Subject: Reception robot for our lobby range

Hello,

We equip hotels, clinics and company lobbies from a catalogue. Customers keep asking for a greeter that people take to at once: a wheeled humanoid with a face, two arms with hands, and a touch screen on its chest. Please design one. We expect to build 100 a year.

It should turn to a visitor, nod, wave, point, shake hands and hold out a key card or leaflet, up to 0.2 kg in each hand. A squeezed hand must give way. No wires may show. It should stand between 1.35 and 1.75 m tall, and take no more than 600 mm of width and 550 mm of depth with its arms down. Two people lift it into a van, so 60 kg at most.

Lobbies are dry and heated, with door strips up to 8 mm and ramps up to 1:12. It drives at up to 1.2 m/s over open floor, and must never go down a stair. Stopping it must not depend on a computer; we'll have it assessed to ISO 13482. People will lean on it, so tell us what push at shoulder height it stands.

It works nine hours on a charge, at about 50 W on average. It must use our 24 V charging station, whose two contacts stand 120 mm apart and 54 mm above the floor and meet the robot's back. One person should be able to change the battery with the robot standing. Our software runs on a 14-inch touch display with a cover glass of 314 x 237 mm; please build that in.

We aim at 12,000 euros a robot to build, and no more than 60,000 euros of tooling in all. We have a general machine and fabrication shop with assembly benches, and regular suppliers for castings, mouldings, extrusions, printed and formed plastics, gears, springs, circuit boards and coatings.

Regards,
Product management

The designer's answer:

**A tall body on a small drum**

People should meet a face, so I put the crown at 1,547 mm, the shoulders at 1,182 and the middle of the screen at 1,125. The design mass is 45 kg, but its pieces add up to nearer 51 kg, so I load everything with 497 N.

The base is a drum 518 mm wide over its bumper, inside the 545 mm of the arms. The robot is 472 mm deep. I don't use up the depth allowed: the arm reaches 506 mm from the shoulder, the nose already stands 270 mm ahead of it, and more nose would come off the handshake.

Two 140 mm hub motors drive in the middle and six 50 mm castors carry the rim. With castors under the frame's posts, 130 mm apart fore and aft and trailing 16 mm inward, the lever would be 49 mm at best, and the robot would go over at 497 x 49 / 1,182 = 21 N at the shoulder. At the rim the side lever is about 155 mm and the push 65 N. The price is a chassis plate of 7.94 mm steel, about 9 kg, though its weight lies low. A 4.76 mm plate would sag (7.94/4.76)³ = 4.6 times as much.

Wheels fixed to that plate would fail at the foot of a ramp. The nose castor, 180 mm ahead, is then 15 mm up, and a wheel between it and the tail castor hangs 15 x 192/372 = 8 mm clear. So each motor sits in a milled carrier that slides on two ground rods, with 10 mm of travel each way. Four springs of 1.28 N/mm, pressed 40 mm, give 51 N each; with the drives' own weight, 265 N rests on the wheels. At a friction of 0.7 they grip with 185 N.

A 1:12 ramp asks 497/12 = 41 N. The motors last at 4 N m each, 114 N together, and their brakes hold 2 x 3/0.07 = 86 N. An 8 mm strip asks 1.08 times the nose castor's load, some 140 N by estimate. That is within the grip and the motors' 286 N peak.

Above the drum stands a column of four 19 mm steel tubes welded to four plates. A load-bearing shell would need thick skins and couldn't be opened for service. At the tipping push the tubes see about 30 MPa even as four separate posts, so stiffness and easy welding decide, not strength.

**Arms that hold out a leaflet**

Pinched at the finger tips, the load sits 506 mm from the shoulder and takes 0.2 x 9.81 x 0.506 = 0.99 N m. A large bus servo lasts at 3.4 N m. Driving the shoulder pitch directly would leave little for the arm itself, and no way through for wires. I gear it 52:32 to a hollow shaft, which gives 3.4 x 1.625 x 0.96 = 5.3 N m and a 13 mm bore. The shaft runs in two 20 mm bearings 49 mm apart. A 65 N pull at the finger tips of an outstretched arm puts about 830 N on the outer bearing and 58 MPa in the shaft. The same module turns the neck, so three alike are built per robot.

Shoulder roll, elbow and nod are forks: one side on the servo's horn, the other on a small flanged bearing. The roll has 3.4 N m, which leaves 2.4 for the arm's weight held straight out sideways. The elbow has 1.3 N m, and so has the arm's twist, which can meet the same load; that takes 0.58 and leaves 0.72 for forearm and hand. These margins are thin, and may be gone with the arm or forearm level, so the moments of the arm's own weight must be worked out, and any servo that falls short replaced by a stronger one. At 20 degrees a 1.5 kg head, centred 150 mm above the nod's axis and 30 ahead of it, asks 1.17 of its 1.3 N m, so the head has to be weighed.

Upper arm and wrist also twist, with 1.3 and 0.28 N m. Hanging the arm on the servo's horn would be simplest, but the servo should see torque only. So a steel dog in a slot turns an aluminium hub in two thin bearings, 9 mm apart, which take the bending. A sideways pull of 65 N at the finger tips, 357 mm below the upper one, makes 23 N m, or 2,600 N on each bearing. That is too much for the thinner one, so a hard pull on the hand is a weak spot. The bearings must stand further apart, enough for the 97 N that a broader base will stand; how far has to be worked out, and it may lengthen the arm.

Each digit has a linear actuator of 30 N, whose lever at the knuckle is 6 mm at both ends of its travel: at least 0.18 N m. Its screw doesn't lock itself, so a squeezed finger gives way. A crossed steel link bends each finger's tip along with the knuckle.

**Skins without moulds**

The tooling limit settles the shells. One injection mould for a skirt 500 mm across could take most of the 60,000 euros. I vacuum-form eight large shells in ABS, 3 mm thick, then rout and drill them. That asks for shapes that leave the tool, so the narrow waist parts into two flanks. The hips part into front and rear to close round the frame. Silver shells lie 1 mm under the white ones, which takes up the scatter of forming.

Arm covers, hands and screen housing are sintered PA12; the head's shells are printed in resin, which finishes smoother. None needs a mould. Brackets are laser-cut and bent, most of them in aluminium; the links of upper arm and neck are steel. Housings and hubs are turned, gears hobbed from C45.

Motors, servos, actuators, bearings, castors, battery, computers, sensors and display are bought. The servos' lasting torques are what the purchase must ask for.

**Wires, and stopping without a computer**

Two cable trunks rise beside the battery to the electronics, a third goes on up the column, and the leads of arms and head pass through the hollow shafts. The arm's hinges get a loose turn of spare lead, twist joints a rolling loop.

The lidar looks out through a slit from 155 to 184 mm above the floor. It would also bare the two lower trunks, the lidar's lead and an earth lead, so a black printed sleeve stands round each trunk, from 152 to 185.7 mm. The left one runs on as a cover over the two leads, 13 mm high, which stays below the lidar's window.

The stop button, the bumper, a floor sensor over a drop, or 0.15 s without the computer's beat releases a relay latch by wire. The servos go dead at once; the wheels slow, and a second later their brakes close. The arms have no brakes: they sink slowly against their own motors; how slowly is to be measured.

The floor sensors look 80 mm ahead of the castors, and from 0.2 m/s the robot stops in about 45. Faster driving is allowed only forward, while two rangers under the screen see sound floor 1 m ahead. Slowing from 1.2 m/s at 1.3 m/s² takes 0.54 m, about 0.66 with delays.

**Putting it together**

The base is built first, then the welded frame with its electronics, hips and skirt, then chest, head, flanks and arms. Chest and back close after the joints are set, and the screen goes on last. The back comes off with the arms on, because the shoulder rings part with it. Once its range sensor is pulled, the skirt slides up to bare the electronics. The battery is a drawer behind a door in the drum: four screws, then it is drawn back and unplugged. A hub motor comes out downward; its springs need the upper body lifted off.

**What the brief gets**

- Height 1,547, width 545, depth 472 mm: met; the broader base takes all of the 600 x 550, the scatter of forming included.
- 60 kg: met at 45, and at the 51 of its pieces; broader base, scanner and ballast use up the rest, so it is to be weighed.
- 1.2 m/s: 4 N m at 17.1 rad/s take 69 W of each motor's 100; to be tested.
- Ramps: the force is met, 41 N against 114, or 49 at 60 kg, at reduced speed. The wheels' travel is to be checked on the broader base: with its castors 39 mm further out, they must drop 219/12 x 231/450 = 9.4 of their 10 mm at a ramp's foot. Strips of 8 mm: to be tested. Stronger wheel springs must carry the ballast, or it brings the 140 N to about 195, over the grip of 185. A 20 mm sill is beyond these castors.
- Stopping without a computer: latch, relays and brakes act by wire, but for a second only the wheel driver slows the wheels. If it fails, the robot runs on 200 mm even at 0.2 m/s, over a stair's edge: not met until the brakes close at once at that speed, and above it as soon as the driver fails to slow the wheels.
- Stairs: missed as drawn. It takes 45 mm to stop against 70 seen at the tail and 80 at the nose, but as it starts backward the tail castor still stands 2 x 16 mm nearer the edge, which leaves 38. The sensors look some 120 mm to either side, while castors stand at 180. The tail's must look further out and side ones be added, then tested.
- Nine hours: 480 Wh / 50 W = 9.6 h from a new pack if the average holds; to be tested. After losing a tenth it gives 8.6, so a larger pack must go in.
- Charging contacts: 120 mm apart and 54 high, met; their faces lie 5 mm short of the bumper's rearmost line, so the buyer must say how far the station's reach.
- Display, 314 x 237 mm, and battery change by one person, with four screws for the drawer and four for its 3.3 kg pack: met.
- Hidden wires: met, as the sleeves and the cover hide the leads behind the lidar's slit over its whole height.
- Gestures: the handshake is missed, as a hard one overloads the twist bearings as drawn; it is to be tested on the new ones. Turning, nodding, waving and pointing lie within the joints' travel, with limits: the nod shrinks to 8 degrees down at full head turn, to spare the chin, and the arm must twist or lift before the elbow bends far.
- 0.2 kg in each hand: the shoulder pitch keeps 5.3 - 0.99 = 4.3 N m for the arm's weight; roll, arm twist, elbow and the fingers' grip are to be worked out, then tested.
- A hand that gives way: to be tested.
- Push at the shoulder: about 65 N before it goes over, and a castor lifts at roughly 30. This is the weakest point, and the price of the small drum. The drum must grow to the 600 x 550 mm allowed, with castors and floor sensors moved out alike, and low ballast bring it up to 60 kg: 589 x (155 + 39)/1,182 = 97 N at best, and 39 mm off the handshake. A test with leaning people must show whether the body has to be lower too.
- ISO 13482: missed as drawn, and to be assessed once the scanner is in. The thin bumper senses but doesn't cushion; at 0.2 m/s it meets 1 J, at 1.2 m/s 37, or 43 at 60 kg, and only the computer slows it for people whom the two rangers miss. A safety scanner must do that by wire; its room and price are to be worked out.
- 12,000 and 60,000 euros, at 100 a year: not costed, which must be done before release. Formed and printed skins, three like turn modules and bought servos serve them.

**Not yet drawn**

The model that follows still lacks the broader, heavier base with its springs, the scanner, the respaced twist bearings, the added floor sensors, the quicker brakes and the larger pack: no release without them.

design.py (build123d, millimetres) builds the pieces and their assembly, and ends with product, the parts list, where each made piece names the folder of its shop programs. Its other words: bodies: what moves as one, the first standing still; joins: how the copies of a body hold; joints: a tree, each at 0 in the pose drawn; stops: copies that meet at the end of a range; loops: pins that close a linkage; couples: gears, screws, belts and cables; rolls: how it runs on the floor; springs: their two ends; cables: drawn only; order: each copy with the way it comes from, and how far; show: about six seconds of the product at work; along: threaded on before the wire is fixed; yearly: how many are made in a year; spec: the ratings, loads, sizes and flows of such a product; drives: what moves each axis; tools: tool points with their payload; tolerances: datums, sizes and fits that matter, by piece. Part 1 of 5:

FILE: design.py
"""Wheeled humanoid reception robot with a chest screen. It faces -y; its left side is +x."""
import math
from bisect import bisect
from contextlib import contextmanager, nullcontext
from functools import cache
from typing import NamedTuple

from build123d import *


# ---------------------------------------------------------------- sizes: the skin
# Rows: z, half width, front y, back y, y of the widest line, fullness in front, fullness behind (2 is an ellipse), middle x.
BODY = ((164, 253, -257, 195, -58, 2.65, 2.1), (186, 251, -254, 192, -57, 2.65, 2.1), (240, 241, -243, 182, -52, 2.65, 2.1),
        (300, 225, -224, 169, -44, 2.65, 2.1), (370, 199, -202, 152, -36, 2.7, 2.1), (450, 166, -179, 131, -36, 2.7, 2.1),
        (510, 148, -162, 113, -36, 2.75, 2.1), (580, 133, -146, 97, -36, 2.8, 2.1), (660, 120, -138, 86, -35, 2.8, 2.1),
        (760, 115, -137, 82, -32, 2.85, 2.1), (860, 121, -138, 86, -20, 3, 2.1), (960, 132, -146, 97, -3, 3.1, 2.2),
        (1000, 137, -150, 102, 0, 3.1, 2.2), (1050, 144, -156, 108, 0, 3.1, 2.2), (1140, 156, -161, 119, 0, 2.9, 2.3),
        (1195, 158, -147, 117, 0, 2.7, 2.3), (1230, 153, -118, 108, 0, 2.5, 2.3), (1252, 141, -88, 97, 0, 2.3, 2.3),
        (1267, 118, -66, 85, 0, 2.1, 2.2), (1279, 84, -48, 71, 0, 2, 2.1), (1290, 57, -32, 56, 0, 2, 2), (1304, 32, -16, 36, 0, 2, 2))
DRUM = ((14, 257, -268, 200, -66, 2.55, 2.1), (80, 254.5, -263.5, 198, -66, 2.55, 2.1), (140, 252, -259, 196, -66, 2.55, 2.1), (147, 251, -258, 195, -66, 2.55, 2.1),
        (151.5, 248.5, -255.5, 192.5, -66, 2.55, 2.1), (154, 244, -251, 188, -66, 2.55, 2.1), (155, 238, -245, 182, -66, 2.55, 2.1))
HELMET = ((1376, 79, -136, 68, -20, 2.1, 2.1), (1400, 85, -139, 82, -20, 2.1, 2.1), (1424, 87, -139, 89, -20, 2.1, 2.1), (1450, 87, -138, 90, -20, 2.1, 2.1),
          (1482, 81, -130, 84, -20, 2.1, 2.1), (1505, 70, -116, 71, -20, 2.1, 2.1), (1525, 53, -95, 52, -20, 2, 2), (1540, 31, -64, 23, -20, 2, 2),
          (1545.5, 15, -41, 1, -20, 2, 2), (1547, 5, -27, -13, -20, 2, 2))
JAW = ((1291, 7, -92, -76, -85, 2, 2), (1295, 17, -100, -58, -80, 2, 2), (1305, 28, -105, -30, -68, 2, 2), (1320, 39, -108, 0, -54, 2, 2),
       (1335, 49, -111, 28, -44, 2, 2), (1355, 61, -114, 57, -34, 2, 2.1), (1378, 74, -117, 78, -25, 2, 2.2), (1402, 82, -120, 85, -21, 2.1, 2.2),
       (1430, 85, -121, 87, -20, 2.1, 2.1))
NECK = ((1244, 43, -44, 45, 0, 2, 2), (1285, 40, -41, 46, 0, 2, 2.1), (1312, 40, -41, 46, 0, 2, 2.1), (1340, 44, -43, 52, 0, 2, 2.1), (1372, 48, -45, 56, 0, 2, 2.1))
NOSE = ((1353, 4, -111, -103, -107, 2, 2), (1357, 12, -120, -100, -109, 2, 2), (1364, 13, -128, -100, -110, 2, 2), (1375, 9.5, -126.5, -102, -112, 2, 2),
        (1396, 7, -124, -106, -114, 2, 2))
LIPS = ((1318, 8, -104, -90, -97, 2, 2), (1324, 21, -109.5, -84, -92, 2, 2), (1330, 27, -112.5, -82, -91, 2, 2), (1338, 28, -114, -83, -92, 2, 2),
        (1345, 22, -113, -87, -95, 2, 2), (1352, 8, -110, -95, -102, 2, 2))
SCOOP = ((391, 4, -215, -192, -196, 2, 2), (399, 20, -225, -177, -194, 2, 2), (423, 29.5, -225, -157, -187, 2, 2), (450, 26, -215, -147, -178, 2, 2),
         (490, 19.5, -200, -146, -166, 2, 2.4), (520, 19.5, -190, -143, -158, 2, 2.4), (548, 20, -180, -138, -150, 2, 2.4), (563, 14, -170, -138, -147, 2, 2.2),
         (569, 4, -160, -141, -146, 2, 2))
# The arm's covers lie about their own joints, with +x away from the body.
SHOULDER = ((-46, 37.5, -41, 41, 0, 2.1, 2.1, 7.5), (-25, 44, -45.5, 45.5, 0, 2.1, 2.1, 4.5), (0, 47.5, -47, 47, 0, 2, 2, 0.5), (20, 42.6, -42.6, 42.6, 0, 2, 2, 0),
            (33, 33.6, -33.6, 33.6, 0, 2, 2, 0), (42, 21.3, -21.3, 21.3, 0, 2, 2, 0), (46, 10, -10, 10, 0, 2, 2, 0), (46.9, 4, -4, 4, 0, 2, 2, 0))
UPPER_ARM = ((-182, 31.5, -31.5, 31.5, 0, 2, 2, 0), (-171, 35, -34, 34, 0, 2.1, 2.1, -2), (-158, 37.5, -35.5, 35.5, 0, 2.3, 2.3, -3.5), (-120, 39.5, -38, 38, 0, 2.3, 2.3, -2.5),
             (-82, 40.5, -39.5, 39.5, 0, 2.2, 2.2, -0.5), (-60, 37, -39, 39, 0, 2.2, 2.2, 3.5), (-42, 33, -37.5, 37.5, 0, 2.1, 2.1, 7), (-22, 32, -36, 36, 0, 2.1, 2.1, 8))
FOREARM = ((-137, 33, -33, 33, 0, 2.2, 2.2), (-120, 35.5, -35.5, 35.5, 0, 2.2, 2.2), (-80, 38.5, -38.5, 38.5, 0, 2.2, 2.2), (-50, 39.5, -39.5, 39.5, 0, 2.2, 2.2),
           (-20, 39, -38.5, 38.5, 0, 2.3, 2.3), (24, 37, -35.5, 35.5, 0, 2.4, 2.4))
HAND = ((-108, 11, -36, 25, -6, 3.2, 3.2, 16), (-90, 16, -42, 30, -6, 3.2, 3.2, 12.5), (-72, 23, -44, 32, -5, 3, 3, 7.5), (-50, 29, -41, 33, -4, 2.7, 2.7, 2.5),
        (-25, 32.5, -37.5, 33, -2, 2.5, 2.4, -0.5), (3, 32.5, -34, 33, 0, 2.3, 2.2, 0))
FINGER = ((-72, 2, -2, 2, 0, 2, 2, -13), (-70, 4.6, -4.4, 4.4, 0, 2.2, 2.2, -12.5), (-65, 6.4, -6, 6, 0, 2.6, 2.6, -11), (-44, 7, -6.3, 6.3, 0, 3, 3, -5.5),
          (-22, 7, -6.3, 6.3, 0, 3, 3, -1), (-7, 7, -6.3, 6.3, 0, 3, 3, 0))
THUMB = ((-43, 2, -19.5, -15.5, -17.5, 2, 2, 10.5), (-41, 5, -22, -12, -17, 2.2, 2.2, 10), (-36, 7, -22.5, -8.5, -15.5, 2.4, 2.4, 9), (-24, 6.5, -16, -3, -9.5, 2.6, 2.6, 5.5),
         (-13, 7, -9.5, 4.5, -2.5, 2.8, 2.8, 2), (-7, 7, -6, 5, -0.5, 2.8, 2.8, 0.5))
FINGER_SEAM, THUMB_SEAMS, PIVOT_RINGS, HAND_RINGS = -22, (-15, -27), (22, 32), ((48, 1.4, 0.9), (62, 1, 0.6))  # the hand's: diameter, width, depth
FORMED_WALL, PRINTED_WALL, SEAM = 3.0, 2.2, 0.3
LAP_GAP = 1  # takes up the scatter of the formed walls
SILVER = FORMED_WALL + LAP_GAP  # the silver shells lie this far under the white ones
DRUM_FOOT, DRUM_TOP, DRUM_FLANGE, BUMPER_H, BUMPER_T = 30, 155, 34, 10, 2.5
HEM, HIP_FOOT, BELT, FLANK_TOP, FLANK_EDGE = 184, 380, 575, 1003, 32
HIP_SPLIT, HEAD_SPLIT = -36, -18  # hips and lower head close round the frame as halves
WAVE = ((-215, 381), (-197, 387), (-180, 409), (-159, 433), (-121, 453), (-85, 458), (-45, 454), (20, 434), (65, 412), (110, 396), (160, 388))  # y, z of the skirt's top edge
BIB = ((47.5, 578), (49, 640), (52, 700), (57, 772), (63, 820), (71, 865), (86, 914), (104, 953), (121, 976), (133, 987), (150, 994), (175, 997))  # x, z
NECKLINE = {"front": ((0, 1260), (22, 1263), (40, 1271), (51, 1281), (57, 1292), (60, 1310)), "back": ((0, 1288), (30, 1288.3), (48, 1289.5), (57, 1293), (62, 1310))}  # x, z
BREAST_SEAM = ((-154, 1134), (-147, 1091), (-135, 1058), (-120, 1040), (-98, 1027), (-50, 1019), (0, 1017))  # x, z
COLLAR_SEAM = ((-88, 1276), (-80, 1263), (-60, 1250), (-30, 1242), (0, 1240))  # x, z
GROOVE_D, GROOVE_DEPTH = 9.525, 0.7  # the seams are cut with a ball mill
GRILLE_HOLE, LOW_GRILLE_Z, LOW_GRILLE_PITCH, LOW_GRILLE_RINGS, SONAR_Z, SONAR_D = 3.6, 280, 6.5, 6, 364, 28
CHEST_GRILLE_Z, CHEST_GRILLE_PITCH, CHEST_GRILLE_ROWS = 934, 6.6, (17, 20, 21, 20, 21, 20, 19, 18, 13, 12)
POD_Z, POD_Y, POD_TILT, POD_W, POD_ABOVE, POD_BELOW, POD_PLAY, POD_RIM = 483, -159, 7, 28, 80, 59, 2.8, 0.8
SCREEN_AT, SCREEN_TILT, GLASS_W, GLASS_H, GLASS_R, GLASS_T = (0, -208.5, 1125.5), 18.5, 314, 237, 17, 2
BEZEL, SCREEN_DEPTH, SCREEN_WALL, SCREEN_CROWN, VESA, SHROUD = 3, 30, 2.4, 13, 75, 116
DISPLAY_BODY, DISPLAY_T, DISPLAY_PADS, DISPLAY_BOSS = (296, 221), 9, (280, 120), 16
DISPLAY_SCREWS = [(s * DISPLAY_PADS[0] / 2, -DISPLAY_PADS[1] / 2) for s in (1, -1)]  # from behind, where a driver passes the chest
EDGE_SCREWS, EDGE_BOSS = [(x, -DISPLAY_BODY[1] / 2, -6) for x in (-122, -60, 60, 122)], 8
VENT_AT, VENT_L, VENT_W, VENT_HOLES, VENT_PITCH, VENT_HOLE = (-8, -13), 76, 4, 15, 5, 2.5
HELMET_FOOT, NECK_FOOT = 1424, 1250
VISOR = {"low": ((-150, 1382), (-55, 1402)), "high": ((-55, 1451), (-85, 1466), (-115, 1478), (-150, 1486))}  # y, z
EAR_Y, EAR_Z, EAR_R, EAR_SEAT, EAR_FACE, EAR_CAP_R, EAR_WEB = 3, 1419, 41, 80, 101, 19, 2.5
EAR_SCREWS, EAR_FLOOR, EAR_CAP_SUNK = ((-7, 11), (7, 11)), 3, 7
EAR_PLATE = tuple((z + max(z - 1450, 0) / 4, *row) for z, *row in HELMET)  # stands more upright than the helmet, and ends in a ledge
THROAT_SEAM, THROAT_HOLE_Z, CHEST_HOLE, COLLAR_HOLE, PINHOLE = (1258, 1292), 1272, (148, 1172), (12, 1282), 2.5

# ---------------------------------------------------------------- sizes: axes and pose
NOD_Z, SHOULDER_Z, SHOULDER_X = 1285, 1182, 218
UPPER_ARM_L, FOREARM_L = 208, 136
POSE_PITCH, POSE_ROLL, POSE_ELBOW = 3, 4.5, 7.5
RING_R, RING_FACE, RING_BEVEL, DISC_R, DISC_FACE, HOOD_R, HOOD_W, HOOD_ANGLE, APRON_ANGLE = 66, 170, 3, 50, 182, 44, 45, 125, 142
KNUCKLE = (14, -90)  # x, z in the hand
FINGER_PITCH, FINGER_Y, THUMB_AT = 13.5, -27, (-7, -34, -74)
CRANK, STROKE, KNUCKLE_W, KNUCKLE_SLOT, PRINT_PLAY = 6, 10, 9, 3.9, 0.4
ACTUATOR_W, ACTUATOR_L, ACTUATOR_UP, ACTUATOR_EYE, ACTUATOR_SWING, ACTUATOR_LEAD = 11.5, 42, 14, 6, 1.6, -4.4  # it swings 1.8 degrees on its tail pin
CRANK_AT, TAIL_AT = (-CRANK, -STROKE / 2), (-CRANK, ACTUATOR_UP + ACTUATOR_L + ACTUATOR_EYE / 2)  # x, z from the knuckle of an open digit
PIVOT, PIN_FIT = 3, 0.03  # the hand's pins run, or are pressed, in holes that are reamed so much over or under
TIP_JOINT, TIP_R, TIP_TONGUE, TIP_BEND, TIP_LEAN, FINGER_LEAN = (-5.5, -44), 6.8, 6.6, 84, 15, 11.5  # x, z in the finger; the leans are from straight down
LINK_ARM, LINK_ANGLES, LINK_T, LINK_W, LINK_EYE, LINK_PIN = 4.5, (-60, 200), 1.52, 3, 5.2, 2  # a crossed link from the palm bends the tip as far as the knuckle
LINK_ANCHOR, LINK_END = ((x + LINK_ARM * math.cos(a), z + LINK_ARM * math.sin(a)) for (x, z), a in zip(((0, 0), TIP_JOINT), map(math.radians, LINK_ANGLES)))

# ---------------------------------------------------------------- sizes: the inside
STEEL_THICK, STEEL, SHEET_THICK, SHEET, SHEET_THIN = 7.94, 3.04, 4.76, 2.66, 1.9
CHASSIS_Z, DECK_Z, FOOT_Z, HIP_Z, WAIST_Z, TOP_Z = 65, DRUM_TOP - FORMED_WALL - STEEL, 186, 468, 768, 1040  # undersides
CHASSIS_TOP, DECK_TOP, FOOT_TOP, CHEST_Z = CHASSIS_Z + STEEL_THICK, DECK_Z + STEEL, FOOT_Z + STEEL, TOP_Z + STEEL
POSTS, POST_D = [(x, y) for x in (-88, 88) for y in (-85, 45)], 19.05
TUBES, TUBE_W, TUBE_WALL, TUBE_R = [(x, y) for x in (-55, 55) for y in (-75, 25)], 19.05, 1.5, 2.5
WHEEL_D, WHEEL_W, TRACK, WHEEL_Y, AXLE_D, AXLE_FLATS, AXLE_L, BRAKE_D, BRAKE_OUT = 140, 45, 380, -40, 16, 13, 42, 64, 3
CARRIER_X, CARRIER_W, CARRIER_L, CARRIER_H, CARRIER_BOSS, GUIDE_SPAN = 144, 32, 120, 56, 44, 92
DROOP = 10  # the foot of a 1:12 ramp asks 8; a door strip of 10, the highest that the castors climb, asks 6, and 10 of rise
RISE = DECK_Z - CHASSIS_TOP - CARRIER_H - DROOP
TYRE_WINDOW_W, TYRE_WINDOW_L, TYRE_WINDOW_R = WHEEL_W + 6, 50, 5  # each tyre rises into the deck, so that its carrier is the stop
TYRE_WINDOW_LAP, DRUM_OPENING_R = 8, 20  # the drum's top reaches past these windows and keeps fingers off the tyres
GUIDE_D, BUSH_D, BUSH_L, BUSH_SHOULDER = 10, 19, 55, 15  # linear ball bushing LM10LUU
CLAMP_THREAD, CLAMP_SCREWS = 13, [(x, y) for x in (-9, 9) for y in (-15, 15)]
CARRIER_TOP = CHASSIS_TOP + DROOP + CARRIER_H
SPRING_WIRE, SPRING_D, SPRING_COILS, SPRING_FREE = 1.5, 18, 9, 100
SPRING_SPAN, SPRING_POCKET = 40, 50
SPRING_FITTED = SPRING_POCKET + RISE
CASTORS = [(0, -220), *((s * x, y) for x, y in ((180, -166), (163, 76)) for s in (1, -1)), (0, 152)]  # as near the drum's wall as they can swivel
CASTOR_WHEEL, CASTOR_TRAIL, CASTOR_HOLES = 50, 16, 34
BATTERY, BATTERY_Y, BATTERY_FEET, BATTERY_FLANGE, BATTERY_NOOK = (130, 240, 66), -50, (110, 254), 5.5, (50, 30, 24)
BATTERY_Z = CHASSIS_TOP + STEEL
TRAY_W, TRAY_WINDOW, TRAY_SCREW_Z, KEEPERS, KEEPER_D, KEEPER_H = 154, (90, 290), 100, [(x, -194) for x in (-50, 50)], 10, 5.5  # the tray runs between the posts
DOOR_W, DOOR_SILL, DOOR_GAP, DOOR_SCREW_Z, DOOR_SEAT, DECK_TAB_X, DECK_TAB_Y, DECK_TAB_W = 200, 72, 0.6, 128, 3, 80, 166, 18
LIDAR_Y, LIDAR_EARS, LIDAR_HATCH = -175, 46, 60
DRIVER_AT, CONVERTER_AT, DRIVER_EARS = (-100, -155), (100, -155), (120, 60)
FLOOR_SENSORS = [(s * x, y, -s * heading) for x, y, heading in ((100, -222, 160), (94, 144, 20)) for s in (1, -1)]  # x, y, degrees from straight back
FLOOR_SENSOR, FLOOR_SENSOR_EARS, FLOOR_SENSOR_TILT = (29.5, 13, 13), 37, 55  # they look out under the drum, 80 ahead of the nose castor and 70 behind the tail castor
SENSOR_LEG, SENSOR_SEAT, SENSOR_BRACKET_SCREWS = 18, 10, [(x, 11) for x in (-10, 10)]
RANGER, RANGER_AT, RANGER_AIM, RANGER_SPLAY, RANGER_WINDOW = (32, 16, 10), (91, -106, -18.3), 45, 9, (20, 7)  # in the screen housing; they see the floor 1 m ahead of the castors
RANGER_SCREWS = [(x, -3) for x in (-12.7, 12.7)]
CHARGE_SOCKET_AT, RELEASE_Z, PANEL_HOLE = (-140, 108), 940, 22.5
CONTACT_X, CONTACT_Z, CONTACT_D, CONTACT_STUD, WASHER_T, WASHER_SAG, NUT_H = 60, 54, 22, 20, 1.6, 0.17, 5.2
TERMINAL_T, TERMINAL_ARM, TERMINAL_BARREL = 0.8, 12, 8
TAB_W, PAD_T, PAD_SQUEEZE, HEAD_SUNK, PANEL_NUT_SAG, BEZEL_PLAY, TOP_SPEED = 16, 2, 0.2, 0.09, 0.42, 0.08, 1200
BIB_PAD, BIB_PAD_X, BIB_PAD_ZS = (12, 30, 1.2), 40, (620, 750)
COMPUTER_AT, COMPUTER_EARS, IO_MODULE_AT, AMPLIFIER_AT, UNIT_EARS, FAN_AT, FAN_HOLES = (158, -55), (70, 112), (-135, 68), (135, 68), (40, 66), (0, -25), 50
POWER_BOARD, POWER_BOARD_AT, MOTION_BOARD, MOTION_BOARD_AT, BOARD_EDGE, BOARD_T, STANDOFF = (170, 70), (0, 116), (120, 70), (0, -22), 5, 1.6, 10
MAIN_FUSE_AT, FUSE_PEG = (21, -8), 2.4  # a holder on each side
POWER_PLUGS = {"battery": (0, -16), "wheels": (-77, -12), "converter": (77, -12), "dock": (-14, 8), "charger": (11, 29), "switch": (26, 8), "guard": (-72, 19), "damper": (-16, -29),
               "brake": (-22, 29), "enable": (-32, 29), "monitor": (-54, 29), "right computer": (24, 28), "left computer": (35, 28), "display": (46, 28), "amplifier": (57, 28), "fan": (68, 28)}
GUARD_BOARD, GUARD_BOARD_AT = (84, 60), (0, 44)
GUARD_PLUGS = {"power": (-22, 24), "stop": (-4, 24), "bumper": (12, 24), "release": (26, 24), "signal": (-20, -24), "driver": (-1.5, -24), "right ranger": (11.5, -24), "left ranger": (24.5, -24),
               **{f"{side} {name}": (x, y) for side, x in (("left", 36), ("right", -36)) for name, y in (("front floor", -12), ("brake", 0), ("rear floor", 12))}}
ARM_BOARD, ARM_BOARD_Z, ARM_PLUGS = (50, 32), -88, {"supply": (-15, 3), "wrist": (16.5, 10), "elbow": (16.5, 0), "twist": (16.5, -10)}
HAND_BOARD, HAND_BOARD_Z, HAND_PLUGS, HAND_SUPPLY = (42, 32), -50, [(x, 12) for x in range(-16, 17, 8)], (0, -10)
SMALL_BOARD_HOLES = {ARM_BOARD: [(0, 11), (0, -11)], HAND_BOARD: [(15, -6), (-15, -6)]}
CLINCH_STANDOFF, CLINCH_BITE, WRIST_WINDOW, WRIST_WINDOW_Z = 4, 0.1, (36, 6.5), -25
MOTION_PLUGS = {"supply": (0, 27), "CAN": (-22, -28), "turn": (28, 28), "nod": (-28, 28),
                **{f"{side} {name}": (x, y) for side, x in (("left", 53), ("right", -53)) for name, y in (("roll", -17), ("arm", 0), ("pitch", 17))}}
REAR_LEAD, FRONT_LEAD, PITCH_LEAD_Z, ELBOW_LEAD_Y, RIBBON, UNIT_RECESS = (95, 95), (95, -165), 1075, 18, 1.8, 5
THIN_RIBBON, FINGER_LEAD, ELBOW_SLOT = 1.4, 0.8, (10, 4)  # four cores side by side are 5.6 wide at the elbow
SOCKET, SOCKET_DEPTH = (5, 7.5), 4  # of face camera and microphones: their plugs pass the hollow shaft
MICRO_FIT, JST_EH = (7.4, 11.2, 9), (12.9, 4.2, 6.5)  # servo sockets: Molex Micro-Fit 3.0, 2 x 2, 8.5 A, whose plug passes the hollow shafts, and JST EH, 4 poles, 3 A
LEAD_HOLE, ARM_LEAD_X, HEAD_LEAD_Y, BARB, BARB_L = 14, 49, 45, 0.4, 1.6
TRUNK_AT, TRUNK_D, CHEST_TRUNK_AT, CHEST_TRUNK_D = (92, -10), 40, (0, 32), 34
TRUNKS, BUMPER_LEAD_X = [(s * TRUNK_AT[0], TRUNK_AT[1]) for s in (1, -1)], -70  # a trunk on each side of the battery
SLEEVE_BORE, SLEEVE_H, LEAD_WAY, LEAD_COVER_H = TRUNK_D + 4, FOOT_Z - DECK_TOP - SEAM, 14, 13  # they hide the leads behind the lidar's slit; the cover stays below the lidar's window
COLUMN_AT, COLUMN_D, TIE_BAR = (0, -15), 70, 8
SPEAKER, SPEAKER_SCREWS, SPEAKER_HEEL, LOW_SPEAKER_Y, HIGH_SPEAKER_Y, HIGH_SPEAKER_Z = (90, 62, 28), 30, 54, -176, -103, 958
CHEST_W, CHEST_D, CHEST_H, CHEST_FRONT, NECK_PLATE_TOP = 192, 120, 165, -100, 1172
FLANGES_OUT = CHEST_W / 2 - SHEET_THICK - 0.05  # of the plates between the chest frame's walls
CHEST_FEET = [(x, y) for x in (-76, 76) for y in (-45, 45)]
CHEST_PLATE_SCREWS, NECK_PLATE_SCREWS = ((-48, 1075), (-48, 1125)), ((-47, 1152), (47, 1152))  # y, z
ARM_W, ARM_FACE, ARM_FOOT = 95, 92, 18
HEAD_PLATE_Z, CAMERA_Y, CAMERA_Z, CAMERA_SCREWS, CAMERA_PORT = 1408, -109, 1440, 20, 6
MIC_Y, MIC_Z, MIC_H, MIC_EARS, MIC_RING, MIC_PORT = -20, 1524, 12, 56, 32, 3
POD_SEAT, POD_SCREWS, DRIVER, COMPUTER, SMALL_UNIT = 16, 102, (104, 70, 33), (84, 100, 36), (54, 54, 24)
HEAD_LUGS, HEAD_BRACKET_SCREWS = ((-48, -62), (48, -62), (-40, 32), (40, 32)), [(x, y) for x in (-9, 9) for y in (-30, 30)]
# Turn module, the same at both shoulders and the neck: a hollow shaft in two 6804 bearings, geared to its servo.
MODULE, GEAR_TEETH, PINION_TEETH, GEAR_W, GEAR_FRONT, BACKLASH = 1, 52, 32, 8, 8, 0.15
GEAR_CENTRES = MODULE * (GEAR_TEETH + PINION_TEETH) / 2
HOUSING_L, HOUSING_LIP, HOUSING_PCD, SHAFT_D, SHAFT_BORE, SHAFT_TAIL, SEAT_D, BEARING_W = 58, 2, 41, 20, 13, 25, 32, 7
FLANGE_D, FLANGE_T, FLANGE_FACE, FLANGE_HOLES = 44, 5, 64.5, [(x, y) for x in (-6.5, 6.5) for y in (-15, 15)]
KEY_W, KEY_L, KEY_Z, KEYSEAT, KEY_PLAY = 4, 12, -14, 2.5, 0.2
# The pinion runs on two 688 bearings in the plane of its teeth, on a pin in a bridge; housing and bridge are dowelled to the wall.
PINION_SEAT, PINION_END, PINION_PIN_L, PINION_PIN_SUNK, PINION_PIN_SEAT = 7, 18.5, 26, 11, 7.95
BRIDGE_W, BRIDGE_L, BRIDGE_SPAN, BRIDGE_UNDER, BRIDGE_END = 16, 69, 39, 22, 35
BRIDGE_SCREWS, BRIDGE_DOWELS, BRIDGE_THREAD = [(-3, y) for y in (-24.5, 24.5)], [(3.5, y) for y in (-30, 30)], 9
DOWEL, DOWEL_SUNK, HOUSING_DOWELS = (3, 10), 6, [(0, y) for y in (-HOUSING_PCD / 2, HOUSING_PCD / 2)]
DOWEL_SEATS = (3.03, 3.15)  # in the wall: the first dowel locates, the second only clocks
DOWEL_ZONE, WALL_ZONE = 0.04, 0.07  # position of the holes in housing and bridge, and in the wall
# Hinges: a fork on the servo's horn and on an idler bearing. Twist joints: a hub in a 6805 and a 6705 bearing.
FORK_W, HORN_T, IDLER_FLANGE, HUB_D, HUB_SEAT, HUB_L, HUB_FLANGE, HUB_FLANGE_T = 48, 2, 1.5, 25, 37, 23.5, 35, 5
TWIST_HOUSING_L, TWIST_PILOT, HUB_HOLES = 16.9, 29, [(x, y) for x in (-5, 5) for y in (-13.5, 13.5)]
TWIST_SCREWS = [(21.75 * math.cos(a), 21.75 * math.sin(a)) for a in map(math.radians, (38, -38))]
UPPER_SEAT, UPPER_SHOULDER, UPPER_BEARING_W = 32, 2.5, 4
DOG_D, DOG_W, DOG_PLAY, DOG_FLOAT = 24.4, 17, 0.08, 0.6  # a dog on the horn turns the hub, and floats either way along the axis
RING_WASHER_T, HORN_PILOT, PINION_HUB, HORN_BOSS, HORN_BOSS_H, IDLER_PILOT = 0.5, 1.2, 29, 7, 2, 1.5
BEARING_FLANGE, BEARING_FLANGE_T = 18, 1.1  # F688
IDLER_END = FORK_W / 2 + SHEET + BEARING_FLANGE_T
ELBOW_REACH, ELBOW_R, WRIST_LEG = 41, 28.5, 14.1
UPPER_CHEEK, FOREARM_CHEEK, YOKE_CHEEK, UPPER_HEAD, FOREARM_HEAD, YOKE_HEAD = 11, 12, 12, 22, 19.5, 13  # half widths; radii
TIGHT = 0.02  # interference of a large bearing in its housing; shafts and the small bearings take a share of it. All rings are set with retaining compound.
SLIP = 0.02  # play of a ring that slides on by hand, so that no press goes through the balls
LIP_H, IDLER_D, IDLER_SEAT = 23, 8 - SLIP, 16 - TIGHT / 2
CAP_SCREW, COVER_SCREWS, FOREARM_SCREW, ELBOW_SCREW = (0, 17.5), ((-6, -33), (6, -33)), (15, 0), (8, 14)
HOOK_Z, HOOK_EAR, HOOK_T, HOOK_GRIP, LAP_W, LAP_T, LAP_PLAY = 17, (4, 6), 3, 4, 3, 1.4, 0.5  # the covers hang on ears above a link's base, and lap at their seams


class Servo(NamedTuple):
    """A bus servo about its output axis z: the front face is z = 0 and the tail points to -x."""
    length: float
    width: float
    depth: float
    nose: float
    horn: float
    pcd: float
    screw: float
    face_holes: tuple
    side_holes: tuple  # x, and z from the middle of the depth


LARGE = Servo(58.5, 33.5, 44, 13.75, 26, 22, 2.5, ((-23, -11), (-23, 11), (-39, -11), (-39, 11)), ((-16, -12), (-16, 12), (-32, -12), (-32, 12)))
MEDIUM = Servo(46.5, 28.5, 34, 11.25, 20.5, 16, 2, ((-19, -9), (-19, 9), (-30, -9), (-30, 9)), ((-2, 0), (-24, 0), (-14, -8), (-14, 8)))
SMALL = Servo(34, 20, 26, 9.5, 16, 12, 2, ((-20, -6.5), (-20, 6.5)), ())

# ---------------------------------------------------------------- modelling helpers
LOW, HIGH = (Align.CENTER, Align.CENTER, Align.MIN), (Align.CENTER, Align.CENTER, Align.MAX)
CUT, KEEP = Mode.SUBTRACT, Mode.INTERSECT
UP, DOWN, LEFT, RIGHT, FRONT, BACK = (0, 0, 1), (0, 0, -1), (1, 0, 0), (-1, 0, 0), (0, -1, 0), (0, 1, 0)  # the robot's own left and right
BOTH = (1, -1)
CLEAR = {2: 2.4, 2.5: 2.9, 3: 3.4, 4: 4.5, 5: 5.5, 6: 6.6, 8: 9}  # clearance holes
CLINCH = {3: (4.2, 6.3, 1.5), 4: (5.4, 7.9, 2)}  # self-clinching nuts: shank, body, height
PILOT, SINK, SHELL_SINK = 2.3, 6.9, 0.16  # for 2.9 thread-forming screws; over an M3 countersunk head; so much deeper in a curved shell


def block(x0, x1, y0, y1, z0, z1):
    return Solid.make_box(abs(x1 - x0), abs(y1 - y0), abs(z1 - z0), Plane((min(x0, x1), min(y0, y1), min(z0, z1))))


def rod(at, way, d, start, end):
    """A cylinder along way, from start to end as measured from at."""
    way = Vector(way).normalized()
    return Solid.make_cylinder(d / 2, end - start, Plane(Vector(at) + way * start, z_dir=way))


def facing(at, way):
    return Location(Plane(Vector(at), z_dir=Vector(way)))


def countersink(at, way, depth, deeper=0.0):
    """An M3 countersunk hole whose mouth is at, looking along way."""
    cone = deeper + (SINK - CLEAR[3]) / 2
    return turned((0, -depth), (CLEAR[3], -depth), (CLEAR[3], -cone), (SINK, -deeper), (SINK, 0.6), (0, 0.6)).moved(facing(at, way))


def outline(*runs):
    """A face in XY: each run is a point, or several that a smooth curve joins; straight lines close the gaps."""
    runs, edges = [[Vector(*p) for p in (run if isinstance(run[0], tuple) else [run])] for run in runs], []
    for run, then in zip(runs, runs[1:] + runs[:1]):
        edges += [Edge.make_spline(run)] if len(run) > 1 else []
        edges += [Edge.make_line(run[-1], then[0])] if (run[-1] - then[0]).length > 1e-6 else []
    return Face(Wire(edges))


def prism(face, view, start, end):
    """The face drawn in the "front" (x, z) or "side" (y, z) view, drawn out from start to end along y or x."""
    if view == "front":
        return Solid.extrude(Plane.XZ.offset(-start) * face, (0, end - start, 0))
    return Solid.extrude(Plane.YZ.offset(start) * face, (end - start, 0, 0))


def mirrored(points):
    """Half an outline that starts on the middle line, made whole."""
    return (*((-x, z) for x, z in points[:0:-1]), *points)


def circle_points(d, count=4, start=45):
    return [(d / 2 * math.cos(a), d / 2 * math.sin(a)) for a in (math.radians(start + k * 360 / count) for k in range(count))]


def grid(width, length, at=(0, 0)):
    return [(at[0] + i * width / 2, at[1] + j * length / 2) for i in BOTH for j in BOTH]


def holes(points, d):
    """Round holes in the sketch that is being built."""
    with Locations(*points):
        Circle(d / 2, mode=CUT)


def turned(*points):
    """The solid of revolution about z of a profile of (diameter, z)."""
    return Solid.revolve(Face(Wire.make_polygon([(d / 2, 0, z) for d, z in points])), 360, Axis.Z)


# ---------------------------------------------------------------- sculpted skins
@cache
def fine_rows(rows, count=600):
    """Rows at even steps, on curves that pass through the given ones and never overshoot them."""
    rows = [(*r, 0)[:8] for r in rows]
    steps = [math.hypot(b[0] - a[0], max(abs(v - u) for u, v in zip(a[1:4], b[1:4]))) for a, b in zip(rows, rows[1:])]
    rates = [[(v - u) / h for u, v in zip(a, b)] for a, b, h in zip(rows, rows[1:], steps)]
    slopes = [rates[0], *([2 * p * q / (p + q) if p * q > 0 else 0 for p, q in zip(a, b)] for a, b in zip(rates, rates[1:])), rates[-1]]
    out = []
    for i in range(count):
        s, k = i * sum(steps) / (count - 1), 0
        while k < len(steps) - 1 and s > steps[k]:
            s, k = s - steps[k], k + 1
        t, h = s / steps[k], steps[k]
        out.append(tuple((1 + 2 * t) * (1 - t) ** 2 * a + t * (1 - t) ** 2 * h * p + t * t * (3 - 2 * t) * b + t * t * (t - 1) * h * q
                         for a, b, p, q in zip(rows[k], rows[k + 1], slopes[k], slopes[k + 1])))
    return out


def row_at(rows, z):
    fine = fine_rows(rows)
    k = min(max(bisect(fine, (z,)), 1), len(fine) - 1)
    a, b = fine[k - 1], fine[k]
    return tuple(u + (v - u) * (z - a[0]) / (b[0] - a[0]) for u, v in zip(a, b))


def rim_point(row, turn):
    """The point of a section in the direction turn (radians; 0 is the back, a quarter turn the right side)."""
    z, half, front, back, widest, n_front, n_back, x = row
    across, along = -math.sin(turn), math.cos(turn)
    n, reach = (n_back, back - widest) if along > 0 else (n_front, widest - front)
    size = (abs(across) ** n + abs(along) ** n) ** (-1 / n)
    return Vector(x + half * across * size, widest + reach * along * size, z)


def skin_point(rows, z, turn, depth=0.0):
    """The point at height z that lies depth under the skin, and the outward normal there."""
    at = z
    for _ in range(6 if depth else 1):
        point = rim_point(row_at(rows, at), turn)
        along = rim_point(row_at(rows, at), turn + 0.01) - rim_point(row_at(rows, at), turn - 0.01)
        normal = along.cross(rim_point(row_at(rows, at + 0.5), turn) - rim_point(row_at(rows, at - 0.5), turn)).normalized()
        at = z + depth * normal.Z
    point -= normal * depth
    return Vector(point.X, point.Y, z), normal


def spot(rows, z, depth=0.0, x=None, y=None, back=False):
    """Point and normal of the skin at height z and a given x (in front, or behind) or y (on the left side)."""
    low, high = (math.pi, math.tau) if x is None else (math.pi / 2, -math.pi / 2) if back else (math.pi / 2, 1.5 * math.pi)
    for _ in range(20):
        point, normal = skin_point(rows, z, (low + high) / 2, depth)
        low, high = ((low + high) / 2, high) if (point.Y < y if x is None else point.X < x) else (low, (low + high) / 2)
    return point, normal


def heights(rows, depth, z0, z1, count):
    """Heights of the sections of a loft, closer where the skin lies flatter; a closed end moves in by depth."""
    fine = [r for r in fine_rows(rows) if z0 - 1e-6 <= r[0] <= z1 + 1e-6]
    picks = [round(k * (len(fine) - 1) / (count - 1)) for k in range(count)]
    pairs = [(fine[max(k - 4, 0)], fine[min(k + 4, len(fine) - 1)]) for k in picks]
    leans = [math.atan2(((a[1] - b[1]) * 2 + (a[3] - a[2]) - (b[3] - b[2])) / 4, b[0] - a[0]) for a, b in pairs]
    return [fine[k][0] - depth * math.sin(lean) for k, lean in zip(picks, leans)]


def section(rows, z, depth=0.0, count=32):
    """A closed curve round the skin, or depth under it."""
    return Wire([Edge.make_spline([skin_point(rows, z, (k + 0.5) * math.tau / count, depth)[0] for k in range(count)], periodic=True, parameters=list(range(count + 1)))])


@cache
def skin(rows, depth=0.0, z0=-2000, z1=2000, count=18):
    """The solid inside the skin of rows, or inside the surface that lies depth under it."""
    return Solid.make_loft([section(rows, z, depth, 32 if rows in (BODY, DRUM) else 20) for z in heights(rows, depth, z0, z1, count)])


def groove(rows, cutter, depth=0.6):
    """What the cutter takes from the top layer of a skin."""
    return cutter - skin(rows, depth, z1=rows[-2][0] if rows is SHOULDER else 2000)


def ring(at, way, d, width, start, end):
    return rod(at, way, d + width, start, end) - rod(at, way, d - width, start - 1, end + 1)


# ---------------------------------------------------------------- sheet metal
class Blank(NamedTuple):
    """A laser-cut flat, its bends (from, to, angle) and the holes that are machined afterwards ((x, y), kind, size)."""
    flat: Sketch
    thickness: float
    bends: tuple = ()
    machined: tuple = ()
    base: tuple = (0, 0)


K_FACTOR = 0.38
LEAD_CHAMFER = 0.3  # at both mouths of a reamed hole


def bend_radius(t):
    """Inside a bend; the thick aluminium needs more."""
    return 1.5 * t if t == SHEET_THICK else t


def allowance(t, angle=90):
    return math.radians(abs(angle)) * (bend_radius(t) + K_FACTOR * t)


def bend_line(outside, t):
    """Where the bend line lies for a square flange whose outer face stands at outside."""
    return outside - t - bend_radius(t) + allowance(t) / 2


def on_flange(outside, height, t):
    """Where a place on that flange lies in the flat, height above the outer face of the base."""
    return outside - 2 * (t + bend_radius(t)) + allowance(t) + height


def tapped(points, size):
    return tuple((p, "tap", size) for p in points)


def bored(points, d):
    return tuple((p, "drill", d) for p in points)


def reamed(points, d):
    return tuple((p, "ream", d) for p in points)


def for_nuts(points, size):
    return bored(points, CLINCH[size][0])


def folding(blank):
    """The flat faces of a blank, each with its place in the bent piece, and the solids of its bends."""
    t, zones = blank.thickness, []
    for start, end, angle in blank.bends:
        along, middle = Vector(*end) - Vector(*start), (Vector(*start) + Vector(*end)) / 2
        zones.append((middle, along.normalized().cross(Vector(UP)), along.length, allowance(t, angle), angle))
    strips = [Face.make_rect(wide, length + 0.02, Plane(middle, x_dir=across, z_dir=UP)) for middle, across, length, wide, _ in zones]
    faces = blank.flat.cut(*strips).faces() if strips else blank.flat.faces()
    face_at = lambda point: min(faces, key=lambda f: f.distance_to(point))
    placed, curves = [(face_at(Vector(*blank.base)), Location())], []
    for face, place in placed:
        for zone in list(zones):
            middle, across, length, wide, angle = zone
            for way in (across, -across):
                if zone in zones and face.distance_to(middle - way * (wide / 2 + 0.05)) < 0.01:
                    zones.remove(zone)
                    start = middle - way * wide / 2
                    hinge = Axis(start + Vector(0, 0, t + bend_radius(t) if angle > 0 else -bend_radius(t)), way.cross(Vector(UP)) * math.copysign(1, angle))
                    cut = Face.make_rect(t, length, Plane(start + Vector(0, 0, t / 2), x_dir=UP, z_dir=way))
                    curves.append(Solid.revolve(cut, abs(angle), hinge).moved(place))
                    turn = Pos(hinge.position) * Location((0, 0, 0), hinge.direction, abs(angle)) * Pos(-hinge.position)
                    placed.append((face_at(middle + way * (wide / 2 + 0.05)), place * turn * Pos(-way * wide)))
    return placed, curves


def machined_holes(blank, placed):
    """Each machined hole in the bent piece: its mouth on the flat's underside, the outward way, kind and size."""
    places = [(min(placed, key=lambda fp: fp[0].distance_to(Vector(*point)))[1] * Pos(*point), kind, size) for point, kind, size in blank.machined]
    return [(place.position, -Plane(place).z_dir, kind, size) for place, kind, size in places]


def lead_in(at, way, d):
    """The chamfer of a hole whose mouth is at, looking along way."""
    return turned((0, -2 * LEAD_CHAMFER), (d - 2 * LEAD_CHAMFER, -2 * LEAD_CHAMFER), (d + 4 * LEAD_CHAMFER, LEAD_CHAMFER), (0, LEAD_CHAMFER)).moved(facing(at, way))


def fold(blank):
    placed, curves = folding(blank)
    with BuildPart() as piece:
        add([Solid.extrude(face, (0, 0, blank.thickness)).moved(place) for face, place in placed] + curves)
        for at, way, kind, size in machined_holes(blank, placed):
            add(rod(at, way, size, -blank.thickness - 0.5, 0.5), mode=CUT)
            if kind == "ream":
                add([lead_in(at, way, size), lead_in(at - way * blank.thickness, -way, size)], mode=CUT)
    return piece.part


# ---------------------------------------------------------------- body shells: vacuum-formed ABS, routed and drilled
class Drilling(NamedTuple):
    """A hole in a formed shell: its mouth, the outward way, its diameter, and whether it takes a countersunk head."""
    at: Vector
    way: Vector
    d: float
    sunk: bool = False


def both_sides(*spots):
    return [(Vector(s * p.X, p.Y, p.Z), Vector(s * n.X, n.Y, n.Z)) for p, n in spots for s in BOTH]


@cache
def shell_screws():
    """Where each shell is screwed to a tab of the frame: the mouth of the hole and its normal. Those of the ties hold the back to the chest."""
    return {"skirt": [*both_sides(spot(BODY, 214, y=-35)), spot(BODY, 214, x=0, back=True)],
            "hip front": both_sides(spot(BODY, 436, SILVER, y=-88)),
            "hip back": [*both_sides(spot(BODY, 497, SILVER, y=-27)), spot(BODY, 497, SILVER, x=0, back=True)],
            "flank": both_sides(spot(BODY, 794, SILVER, y=-18), spot(BODY, 794, SILVER, x=43), spot(BODY, 794, SILVER, x=43, back=True)),
            "chest": both_sides(spot(BODY, 1066, x=75)),
            "back low": [spot(BODY, 795, x=0, back=True)],
            "back": [*both_sides(spot(BODY, 1086, y=10)), spot(BODY, 1066, x=0, back=True)],
            "ties": both_sides(spot(BODY, 1278, y=27), spot(BODY, 1253, y=25))}


@cache
def fittings():
    """Point and normal of what sits in a shell."""
    return {"sonar": spot(BODY, SONAR_Z, x=0), "stop": spot(BODY, 1120, x=0, back=True), "switch": spot(BODY, 990, x=0, back=True),
            "release": spot(BODY, RELEASE_Z, x=0, back=True), "charger": spot(DRUM, CHARGE_SOCKET_AT[1], x=CHARGE_SOCKET_AT[0], back=True),
            "contacts": both_sides(spot(DRUM, CONTACT_Z, x=CONTACT_X, back=True)), "bumper": spot(DRUM, DRUM_FOOT + BUMPER_H / 2, x=BUMPER_LEAD_X, back=True)}


def drum_screws():
    return [skin_point(DRUM, 100, math.radians(turn), DRUM_FLANGE - 8)[0] for turn in range(30, 360, 60)]


def drillings(name):
    """All holes that are drilled in a formed shell."""
    sunk = lambda *keys: [Drilling(p, n, CLEAR[3], True) for key in keys for p, n in shell_screws()[key]]
    if name == "drum":
        return ([Drilling(Vector(p.X, p.Y, DRUM_TOP), Vector(UP), CLEAR[3], True) for p in drum_screws()]
                + [Drilling(p, n, CLEAR[6]) for p, n in fittings()["contacts"]] + [Drilling(*fittings()["bumper"], CLEAR[3]), Drilling(*fittings()["charger"], PANEL_HOLE)])
    if name == "skirt":
        way = spot(BODY, LOW_GRILLE_Z, x=0)[1]
        points = [(0, 0), *(p for k in range(1, LOW_GRILLE_RINGS + 1) for p in circle_points(2 * k * LOW_GRILLE_PITCH, 6 * k, 0))]
        return [*sunk("skirt"), Drilling(*fittings()["sonar"], SONAR_D), *(Drilling(spot(BODY, LOW_GRILLE_Z + z, x=x)[0], way, GRILLE_HOLE) for x, z in points)]
    if name == "flank":  # the large hole frees the chest grille
        return [*(d for d in sunk("flank") if d.at.X > 0), Drilling(*spot(BODY, 958, SILVER, x=50), 50)]
    shoulders = [Drilling(Vector(s * row_at(BODY, SHOULDER_Z)[1], 0, SHOULDER_Z), Vector(s, 0, 0), 50) for s in BOTH]
    if name == "chest":
        points = [((k - (count - 1) / 2) * CHEST_GRILLE_PITCH, CHEST_GRILLE_Z + row * CHEST_GRILLE_PITCH * math.sqrt(3) / 2) for row, count in enumerate(CHEST_GRILLE_ROWS) for k in range(count)]
        pinholes = [Drilling(p, n, PINHOLE) for p, n in both_sides(spot(BODY, CHEST_HOLE[1], x=CHEST_HOLE[0]))]
        return [*sunk("chest"), *shoulders, *pinholes, *(Drilling(spot(BODY, z, x=x)[0], Vector(FRONT), GRILLE_HOLE) for x, z in points)]
    if name == "back":  # vents, stop button, main switch and brake release
        return [*sunk("back low", "back", "ties"), *shoulders, *(Drilling(*fittings()[key], PANEL_HOLE) for key in ("stop", "switch", "release")),
                *(Drilling(p, n, PINHOLE) for p, n in both_sides(spot(BODY, COLLAR_HOLE[1], y=COLLAR_HOLE[0]))),
                *(Drilling(*spot(BODY, z, x=x, back=True), 5) for z in (1170, 1180, 1190) for x in range(-40, 41, 10))]
    return sunk(name)


def drilled(name):
    return [countersink(d.at, d.way, 6, SHELL_SINK) if d.sunk else rod(d.at, d.way, d.d, -6 - d.d / 4, 2 + d.d / 8) for d in drillings(name)]


LOWER, MIDDLE, UPPER = dict(z1=480, count=14), dict(z0=355, z1=1030, count=22), dict(z0=555, count=48)  # spans of the body's skin


def drum_opening():
    with BuildSketch(Plane.XY.offset(100)) as opening:
        add(level(DRUM, 100, DRUM_FLANGE + 2))
        Rectangle(TRACK - TYRE_WINDOW_W - 2 * TYRE_WINDOW_LAP, 600, mode=KEEP)
        fillet(opening.edges().filter_by(GeomType.LINE).vertices(), DRUM_OPENING_R)
    return opening.sketch.face()


@cache
def drum_wall():
    with BuildPart() as wall:
        add(skin(DRUM, count=30))
        add(block(-300, 300, -300, 300, DRUM_FOOT, 200), mode=KEEP)
        add(skin(DRUM, FORMED_WALL, count=30) & block(-300, 300, -300, 300, 0, DRUM_TOP - FORMED_WALL + 0.002), mode=CUT)
        extrude(drum_opening(), 100, dir=UP, mode=CUT)
    return wall.part


def doorway(inset=0.0):
    """The battery's way out through the back of the drum"""
    return block(inset - DOOR_W / 2, DOOR_W / 2 - inset, 0, 300, DOOR_SILL + inset, 200)


def make_drum():
    with BuildPart() as drum:
        add(drum_wall())
        add([doorway(), *drilled("drum")], mode=CUT)
    return drum.part


def make_battery_door():
    seats_ = [(s * DECK_TAB_X, DECK_TAB_Y, DOOR_SCREW_Z) for s in BOTH]
    with BuildPart() as door:
        add(drum_wall() & doorway(DOOR_GAP))
        add(block(DOOR_GAP - DOOR_W / 2, DOOR_W / 2 - DOOR_GAP, DECK_TAB_Y - 16, DECK_TAB_Y - 2, DRUM_TOP - FORMED_WALL + 0.002, DRUM_TOP - 0.5))  # lies on the deck's edge
        for at in seats_:
            add(rod(at, BACK, 13, 0, 40) & skin(DRUM, 1, count=30))
            add([rod(at, BACK, CLEAR[5], -1, 40), rod(at, BACK, 9, DOOR_SEAT, 40)], mode=CUT)  # wide, so that the door is set to the drum
    return door.part


def make_skirt():
    with BuildPart() as skirt:
        add(skin(BODY, **LOWER))
        add(prism(outline((-300, HEM), (-300, WAVE[0][1]), WAVE, (300, WAVE[-1][1]), (300, HEM)), "side", -300, 300), mode=KEEP)
        add(skin(BODY, FORMED_WALL, **LOWER), mode=CUT)
        add(drilled("skirt"), mode=CUT)
    return skirt.part


def silver_shell(region):
    return (skin(BODY, SILVER, **MIDDLE) & region) - skin(BODY, SILVER + FORMED_WALL, **MIDDLE)


def pod_outline(grow):
    """The teardrop of the camera pod from the front, grown outward."""
    side = [(half + grow, z) for z, half, *_ in SCOOP[1:-1]]
    points = [(0, SCOOP[0][0] - grow - 0.6), (side[0][0] - 0.2 * grow, side[0][1] - 0.6 * grow), *side[1:-1], (side[-1][0] - 0.2 * grow, side[-1][1] + 0.6 * grow), (0, SCOOP[-1][0] + grow + 0.6)]
    return Face(Wire([Edge.make_spline([Vector(*p) for p in (*points, *((-x, z) for x, z in points[-2:0:-1]))], periodic=True)]))


def make_hip_front():
    with BuildPart() as hip:
        add(silver_shell(block(-250, 250, -250, HIP_SPLIT - SEAM / 2, HIP_FOOT, BELT)))
        add(prism(pod_outline(POD_PLAY), "front", -250, -100), mode=CUT)
        add(drilled("hip front"), mode=CUT)
    return hip.part


def make_hip_back():
    with BuildPart() as hip:
        add(silver_shell(block(-250, 250, HIP_SPLIT + SEAM / 2, 250, HIP_FOOT, BELT)))
        add(drilled("hip back"), mode=CUT)
    return hip.part


@cache
def make_left_flank():
    with BuildPart() as flank:
        add(silver_shell(block(FLANK_EDGE, 250, -250, 250, BELT + SEAM, FLANK_TOP)))
        add(drilled("flank"), mode=CUT)
    return flank.part


def other_hand(piece, plane=Plane.XZ):
    with BuildPart() as twin:
        add(piece.mirror(plane))
    return twin.part


def make_right_flank():
    return other_hand(make_left_flank(), Plane.YZ)

def torso_outline(half):
    """Bib, chest and neckline as seen from the front."""
    neck = mirrored(NECKLINE[half])
    return outline(BIB, (BIB[-1][0], neck[-1][1]), neck[::-1], (-BIB[-1][0], neck[-1][1]), tuple((-x, z) for x, z in BIB[::-1]))


def screen_window():
    """x0, x1, z0, z1 and corner radius of the opening for the screen arm."""
    return -ARM_W / 2 - 5, ARM_W / 2 + 5, 1060, 1168, 7


def seam_line(half_seam):
    """The middle line of the ball cutter that engraves a seam in the chest."""
    flat = Edge.make_spline([Vector(*p) for p in (*half_seam, *((-x, z) for x, z in half_seam[-2::-1]))])
    points = [flat.position_at(k / 40) for k in range(41)]
    return Edge.make_spline([p + n * (GROOVE_D / 2 - GROOVE_DEPTH) for p, n in (spot(BODY, q.Y, x=q.X) for q in points)])


def torso_shell(half, y0, y1):
    return (skin(BODY, **UPPER) & prism(torso_outline(half), "front", y0, y1)) - skin(BODY, FORMED_WALL, **UPPER)


def make_chest():
    x0, x1, z0, z1, corner = screen_window()
    with BuildPart() as chest:
        add(torso_shell("front", -250, -SEAM / 2))
        with BuildSketch(Plane.XZ.offset(110)), Locations((0, (z0 + z1) / 2)):
            RectangleRounded(x1 - x0, z1 - z0, corner)
        extrude(amount=100, mode=CUT)
        for line in (seam_line(BREAST_SEAM), seam_line(COLLAR_SEAM)):
            add(Solid.sweep(Face(Wire.make_circle(GROOVE_D / 2, Plane(line @ 0, x_dir=Vector(FRONT).cross(line % 0).cross(line % 0) * -1, z_dir=line % 0))), line), mode=CUT)
        add(drilled("chest"), mode=CUT)
    return chest.part


def make_back():
    with BuildPart() as back:
        add(torso_shell("back", SEAM / 2, 250))
        add(drilled("back"), mode=CUT)
    return back.part


# ---------------------------------------------------------------- printed trim of the body
def pod_place():
    """The face of the depth camera: z looks out, y runs up the pod."""
    return Pos(0, POD_Y, POD_Z) * Rot(90 + POD_TILT, 0, 0)


def make_camera_pod():
    face = Plane(pod_place())
    with BuildPart() as pod:
        add(prism(pod_outline(POD_PLAY - SEAM), "front", -250, -100) & skin(BODY, SILVER - POD_RIM, **MIDDLE))  # its rim stands proud of the hip
        add(prism(pod_outline(8), "front", -250, -100) & skin(BODY, SILVER + FORMED_WALL + 0.05, **MIDDLE))  # flange for the bond
        add(prism(outline((-260, HIP_FOOT + 2), (-182, HIP_FOOT + 2), (-150, 415), (-132, 425), (-132, BELT - 1), (-260, BELT - 1)), "side", -60, 60), mode=KEEP)
        add(skin(SCOOP), mode=CUT)
        with BuildSketch(face), Locations((0, (POD_ABOVE - POD_BELOW) / 2)):
            SlotOverall(POD_ABOVE + POD_BELOW, POD_W, rotation=90)
        boss = extrude(amount=-34, mode=Mode.PRIVATE)
        add(boss.fillet(4, boss.faces().sort_by(Axis(face.origin, face.z_dir))[-1].edges()) & block(-50, 50, -250, -132.5, 0, 2000))
        with BuildSketch(face.offset(-2)):
            Rectangle(20.6, 92.6)
        extrude(amount=-50, mode=CUT)
        with BuildSketch(face.offset(-POD_SEAT)):  # seats for the camera's ears
            Rectangle(12, POD_SCREWS + 10)
        extrude(amount=-30, mode=CUT)
        with BuildSketch(face.offset(1)):
            SlotOverall(88.6, 14.6, rotation=90)
        extrude(amount=-4, mode=CUT)
        add([rod(face.from_local_coords((0, s * POD_SCREWS / 2, -POD_SEAT)), face.z_dir, PILOT, -1, 9) for s in BOTH], mode=CUT)
    return pod.part


@cache
def shoulder_ring(way):
    """The front (way -1) or the rear half of the left ring. It parts where chest and back do, so that they come off with the arms on"""
    axis = (0, 0, SHOULDER_Z)
    with BuildPart() as rim:
        add(rod(axis, LEFT, 2 * RING_R, 120, RING_FACE))
        fillet(rim.edges().sort_by(Axis.X)[-1], 4)
        add(skin(BODY, -0.05, **UPPER), mode=CUT)
        add([rod(axis, LEFT, 66, 100, 200), rod(axis, LEFT, 2 * DISC_R + 3, RING_FACE - 6, 200)], mode=CUT)
        chamfer(rim.edges().filter_by(GeomType.CIRCLE).group_by(Axis.X)[-1].sort_by(SortBy.RADIUS)[0], RING_BEVEL)
        add(ring(axis, LEFT, 2 * RING_R - 21, 16, 100, RING_FACE - 8.5), mode=CUT)
        add(block(100, 200, way * SEAM / 2, way * 100, 1000, 1300), mode=KEEP)
    return rim.part


def make_left_front_ring():
    return shoulder_ring(-1)


def make_left_rear_ring():
    return shoulder_ring(1)


def make_right_front_ring():
    return other_hand(shoulder_ring(-1), Plane.YZ)


def make_right_rear_ring():
    return other_hand(shoulder_ring(1), Plane.YZ)


@cache
def make_left_tie():
    """Bonded under the chest's shoulder."""
    with BuildPart() as tie:
        add(skin(BODY, FORMED_WALL + 0.05, **UPPER))
        add(block(66, 143, -22, 36, 1236, 1300), mode=KEEP)
        add(skin(BODY, FORMED_WALL + 6, **UPPER), mode=CUT)
        add([rod(p, n, PILOT, -14, 0) for p, n in shell_screws()["ties"] if p.X > 0], mode=CUT)
    return tie.part


def make_right_tie():
    return other_hand(make_left_tie(), Plane.YZ)


def make_trunk_sleeve():
    """Round the right trunk, between deck and foot plate."""
    return make_sleeve(SLEEVE_BORE, SLEEVE_BORE + 2 * PRINTED_WALL, SLEEVE_H)


def lead_room(width, low, high):
    """The ways of the lidar's lead and the earth lead across the deck."""
    x, y = TRUNK_AT
    with BuildPart(mode=Mode.PRIVATE) as room:
        with BuildSketch(Plane.XY.offset(low)):
            for a, b in (((0, LIDAR_Y), (0, -100)), ((0, -100), (x - 8, y - 10)), ((x + 14, y - 6), guide_points()[0])):
                SlotCenterPoint((Vector(*a) + Vector(*b)) / 2, b, width)
        extrude(amount=high - low)
    return room.part


def make_lead_cover():
    """The left trunk's sleeve, which runs on over the two leads. It is open below."""
    at, back = (*TRUNKS[0], DECK_TOP), LIDAR_Y + 25.5
    with BuildPart() as cover:
        add([rod(at, UP, SLEEVE_BORE + 2 * PRINTED_WALL, 0, SLEEVE_H), lead_room(LEAD_WAY + 2 * PRINTED_WALL, DECK_TOP, DECK_TOP + LEAD_COVER_H)])
        add([rod(at, UP, SLEEVE_BORE, -1, SLEEVE_H + 1), lead_room(LEAD_WAY, DECK_TOP - 1, DECK_TOP + LEAD_COVER_H - PRINTED_WALL)], mode=CUT)
        add([block(-30, 30, -250, back, 100, 200), block(-30, 30, -250, back + 2.5, 100, DECK_TOP + UNIT_FOOT + SEAM)], mode=CUT)  # clears the lidar and its foot
    return cover.part


def screen_place():
    """The middle of the glass: z looks out, y runs up the screen."""
    return Pos(*SCREEN_AT) * Rot(90 - SCREEN_TILT, 0, 0)


def ranger_place(s):
    """The middle of a floor ranger in the screen housing: it looks along -y."""
    return Pos(s * RANGER_AT[0], *RANGER_AT[1:]) * Rot(0, 0, s * RANGER_SPLAY) * Rot(SCREEN_TILT - RANGER_AIM, 0, 0)


def screen_taper(inset, front, back):
    """The housing between two depths, inset from its outside; its top rises toward the back."""
    crown = lambda z: -SCREEN_CROWN * z / SCREEN_DEPTH
    faces = [Pos(0, crown(z) / 2, z) * RectangleRounded(GLASS_W + 2 * (BEZEL - inset), GLASS_H + 2 * (BEZEL - inset) + crown(z), GLASS_R + BEZEL - inset) for z in (front, back)]
    return Solid.make_loft([face.wire() for face in faces], ruled=True)
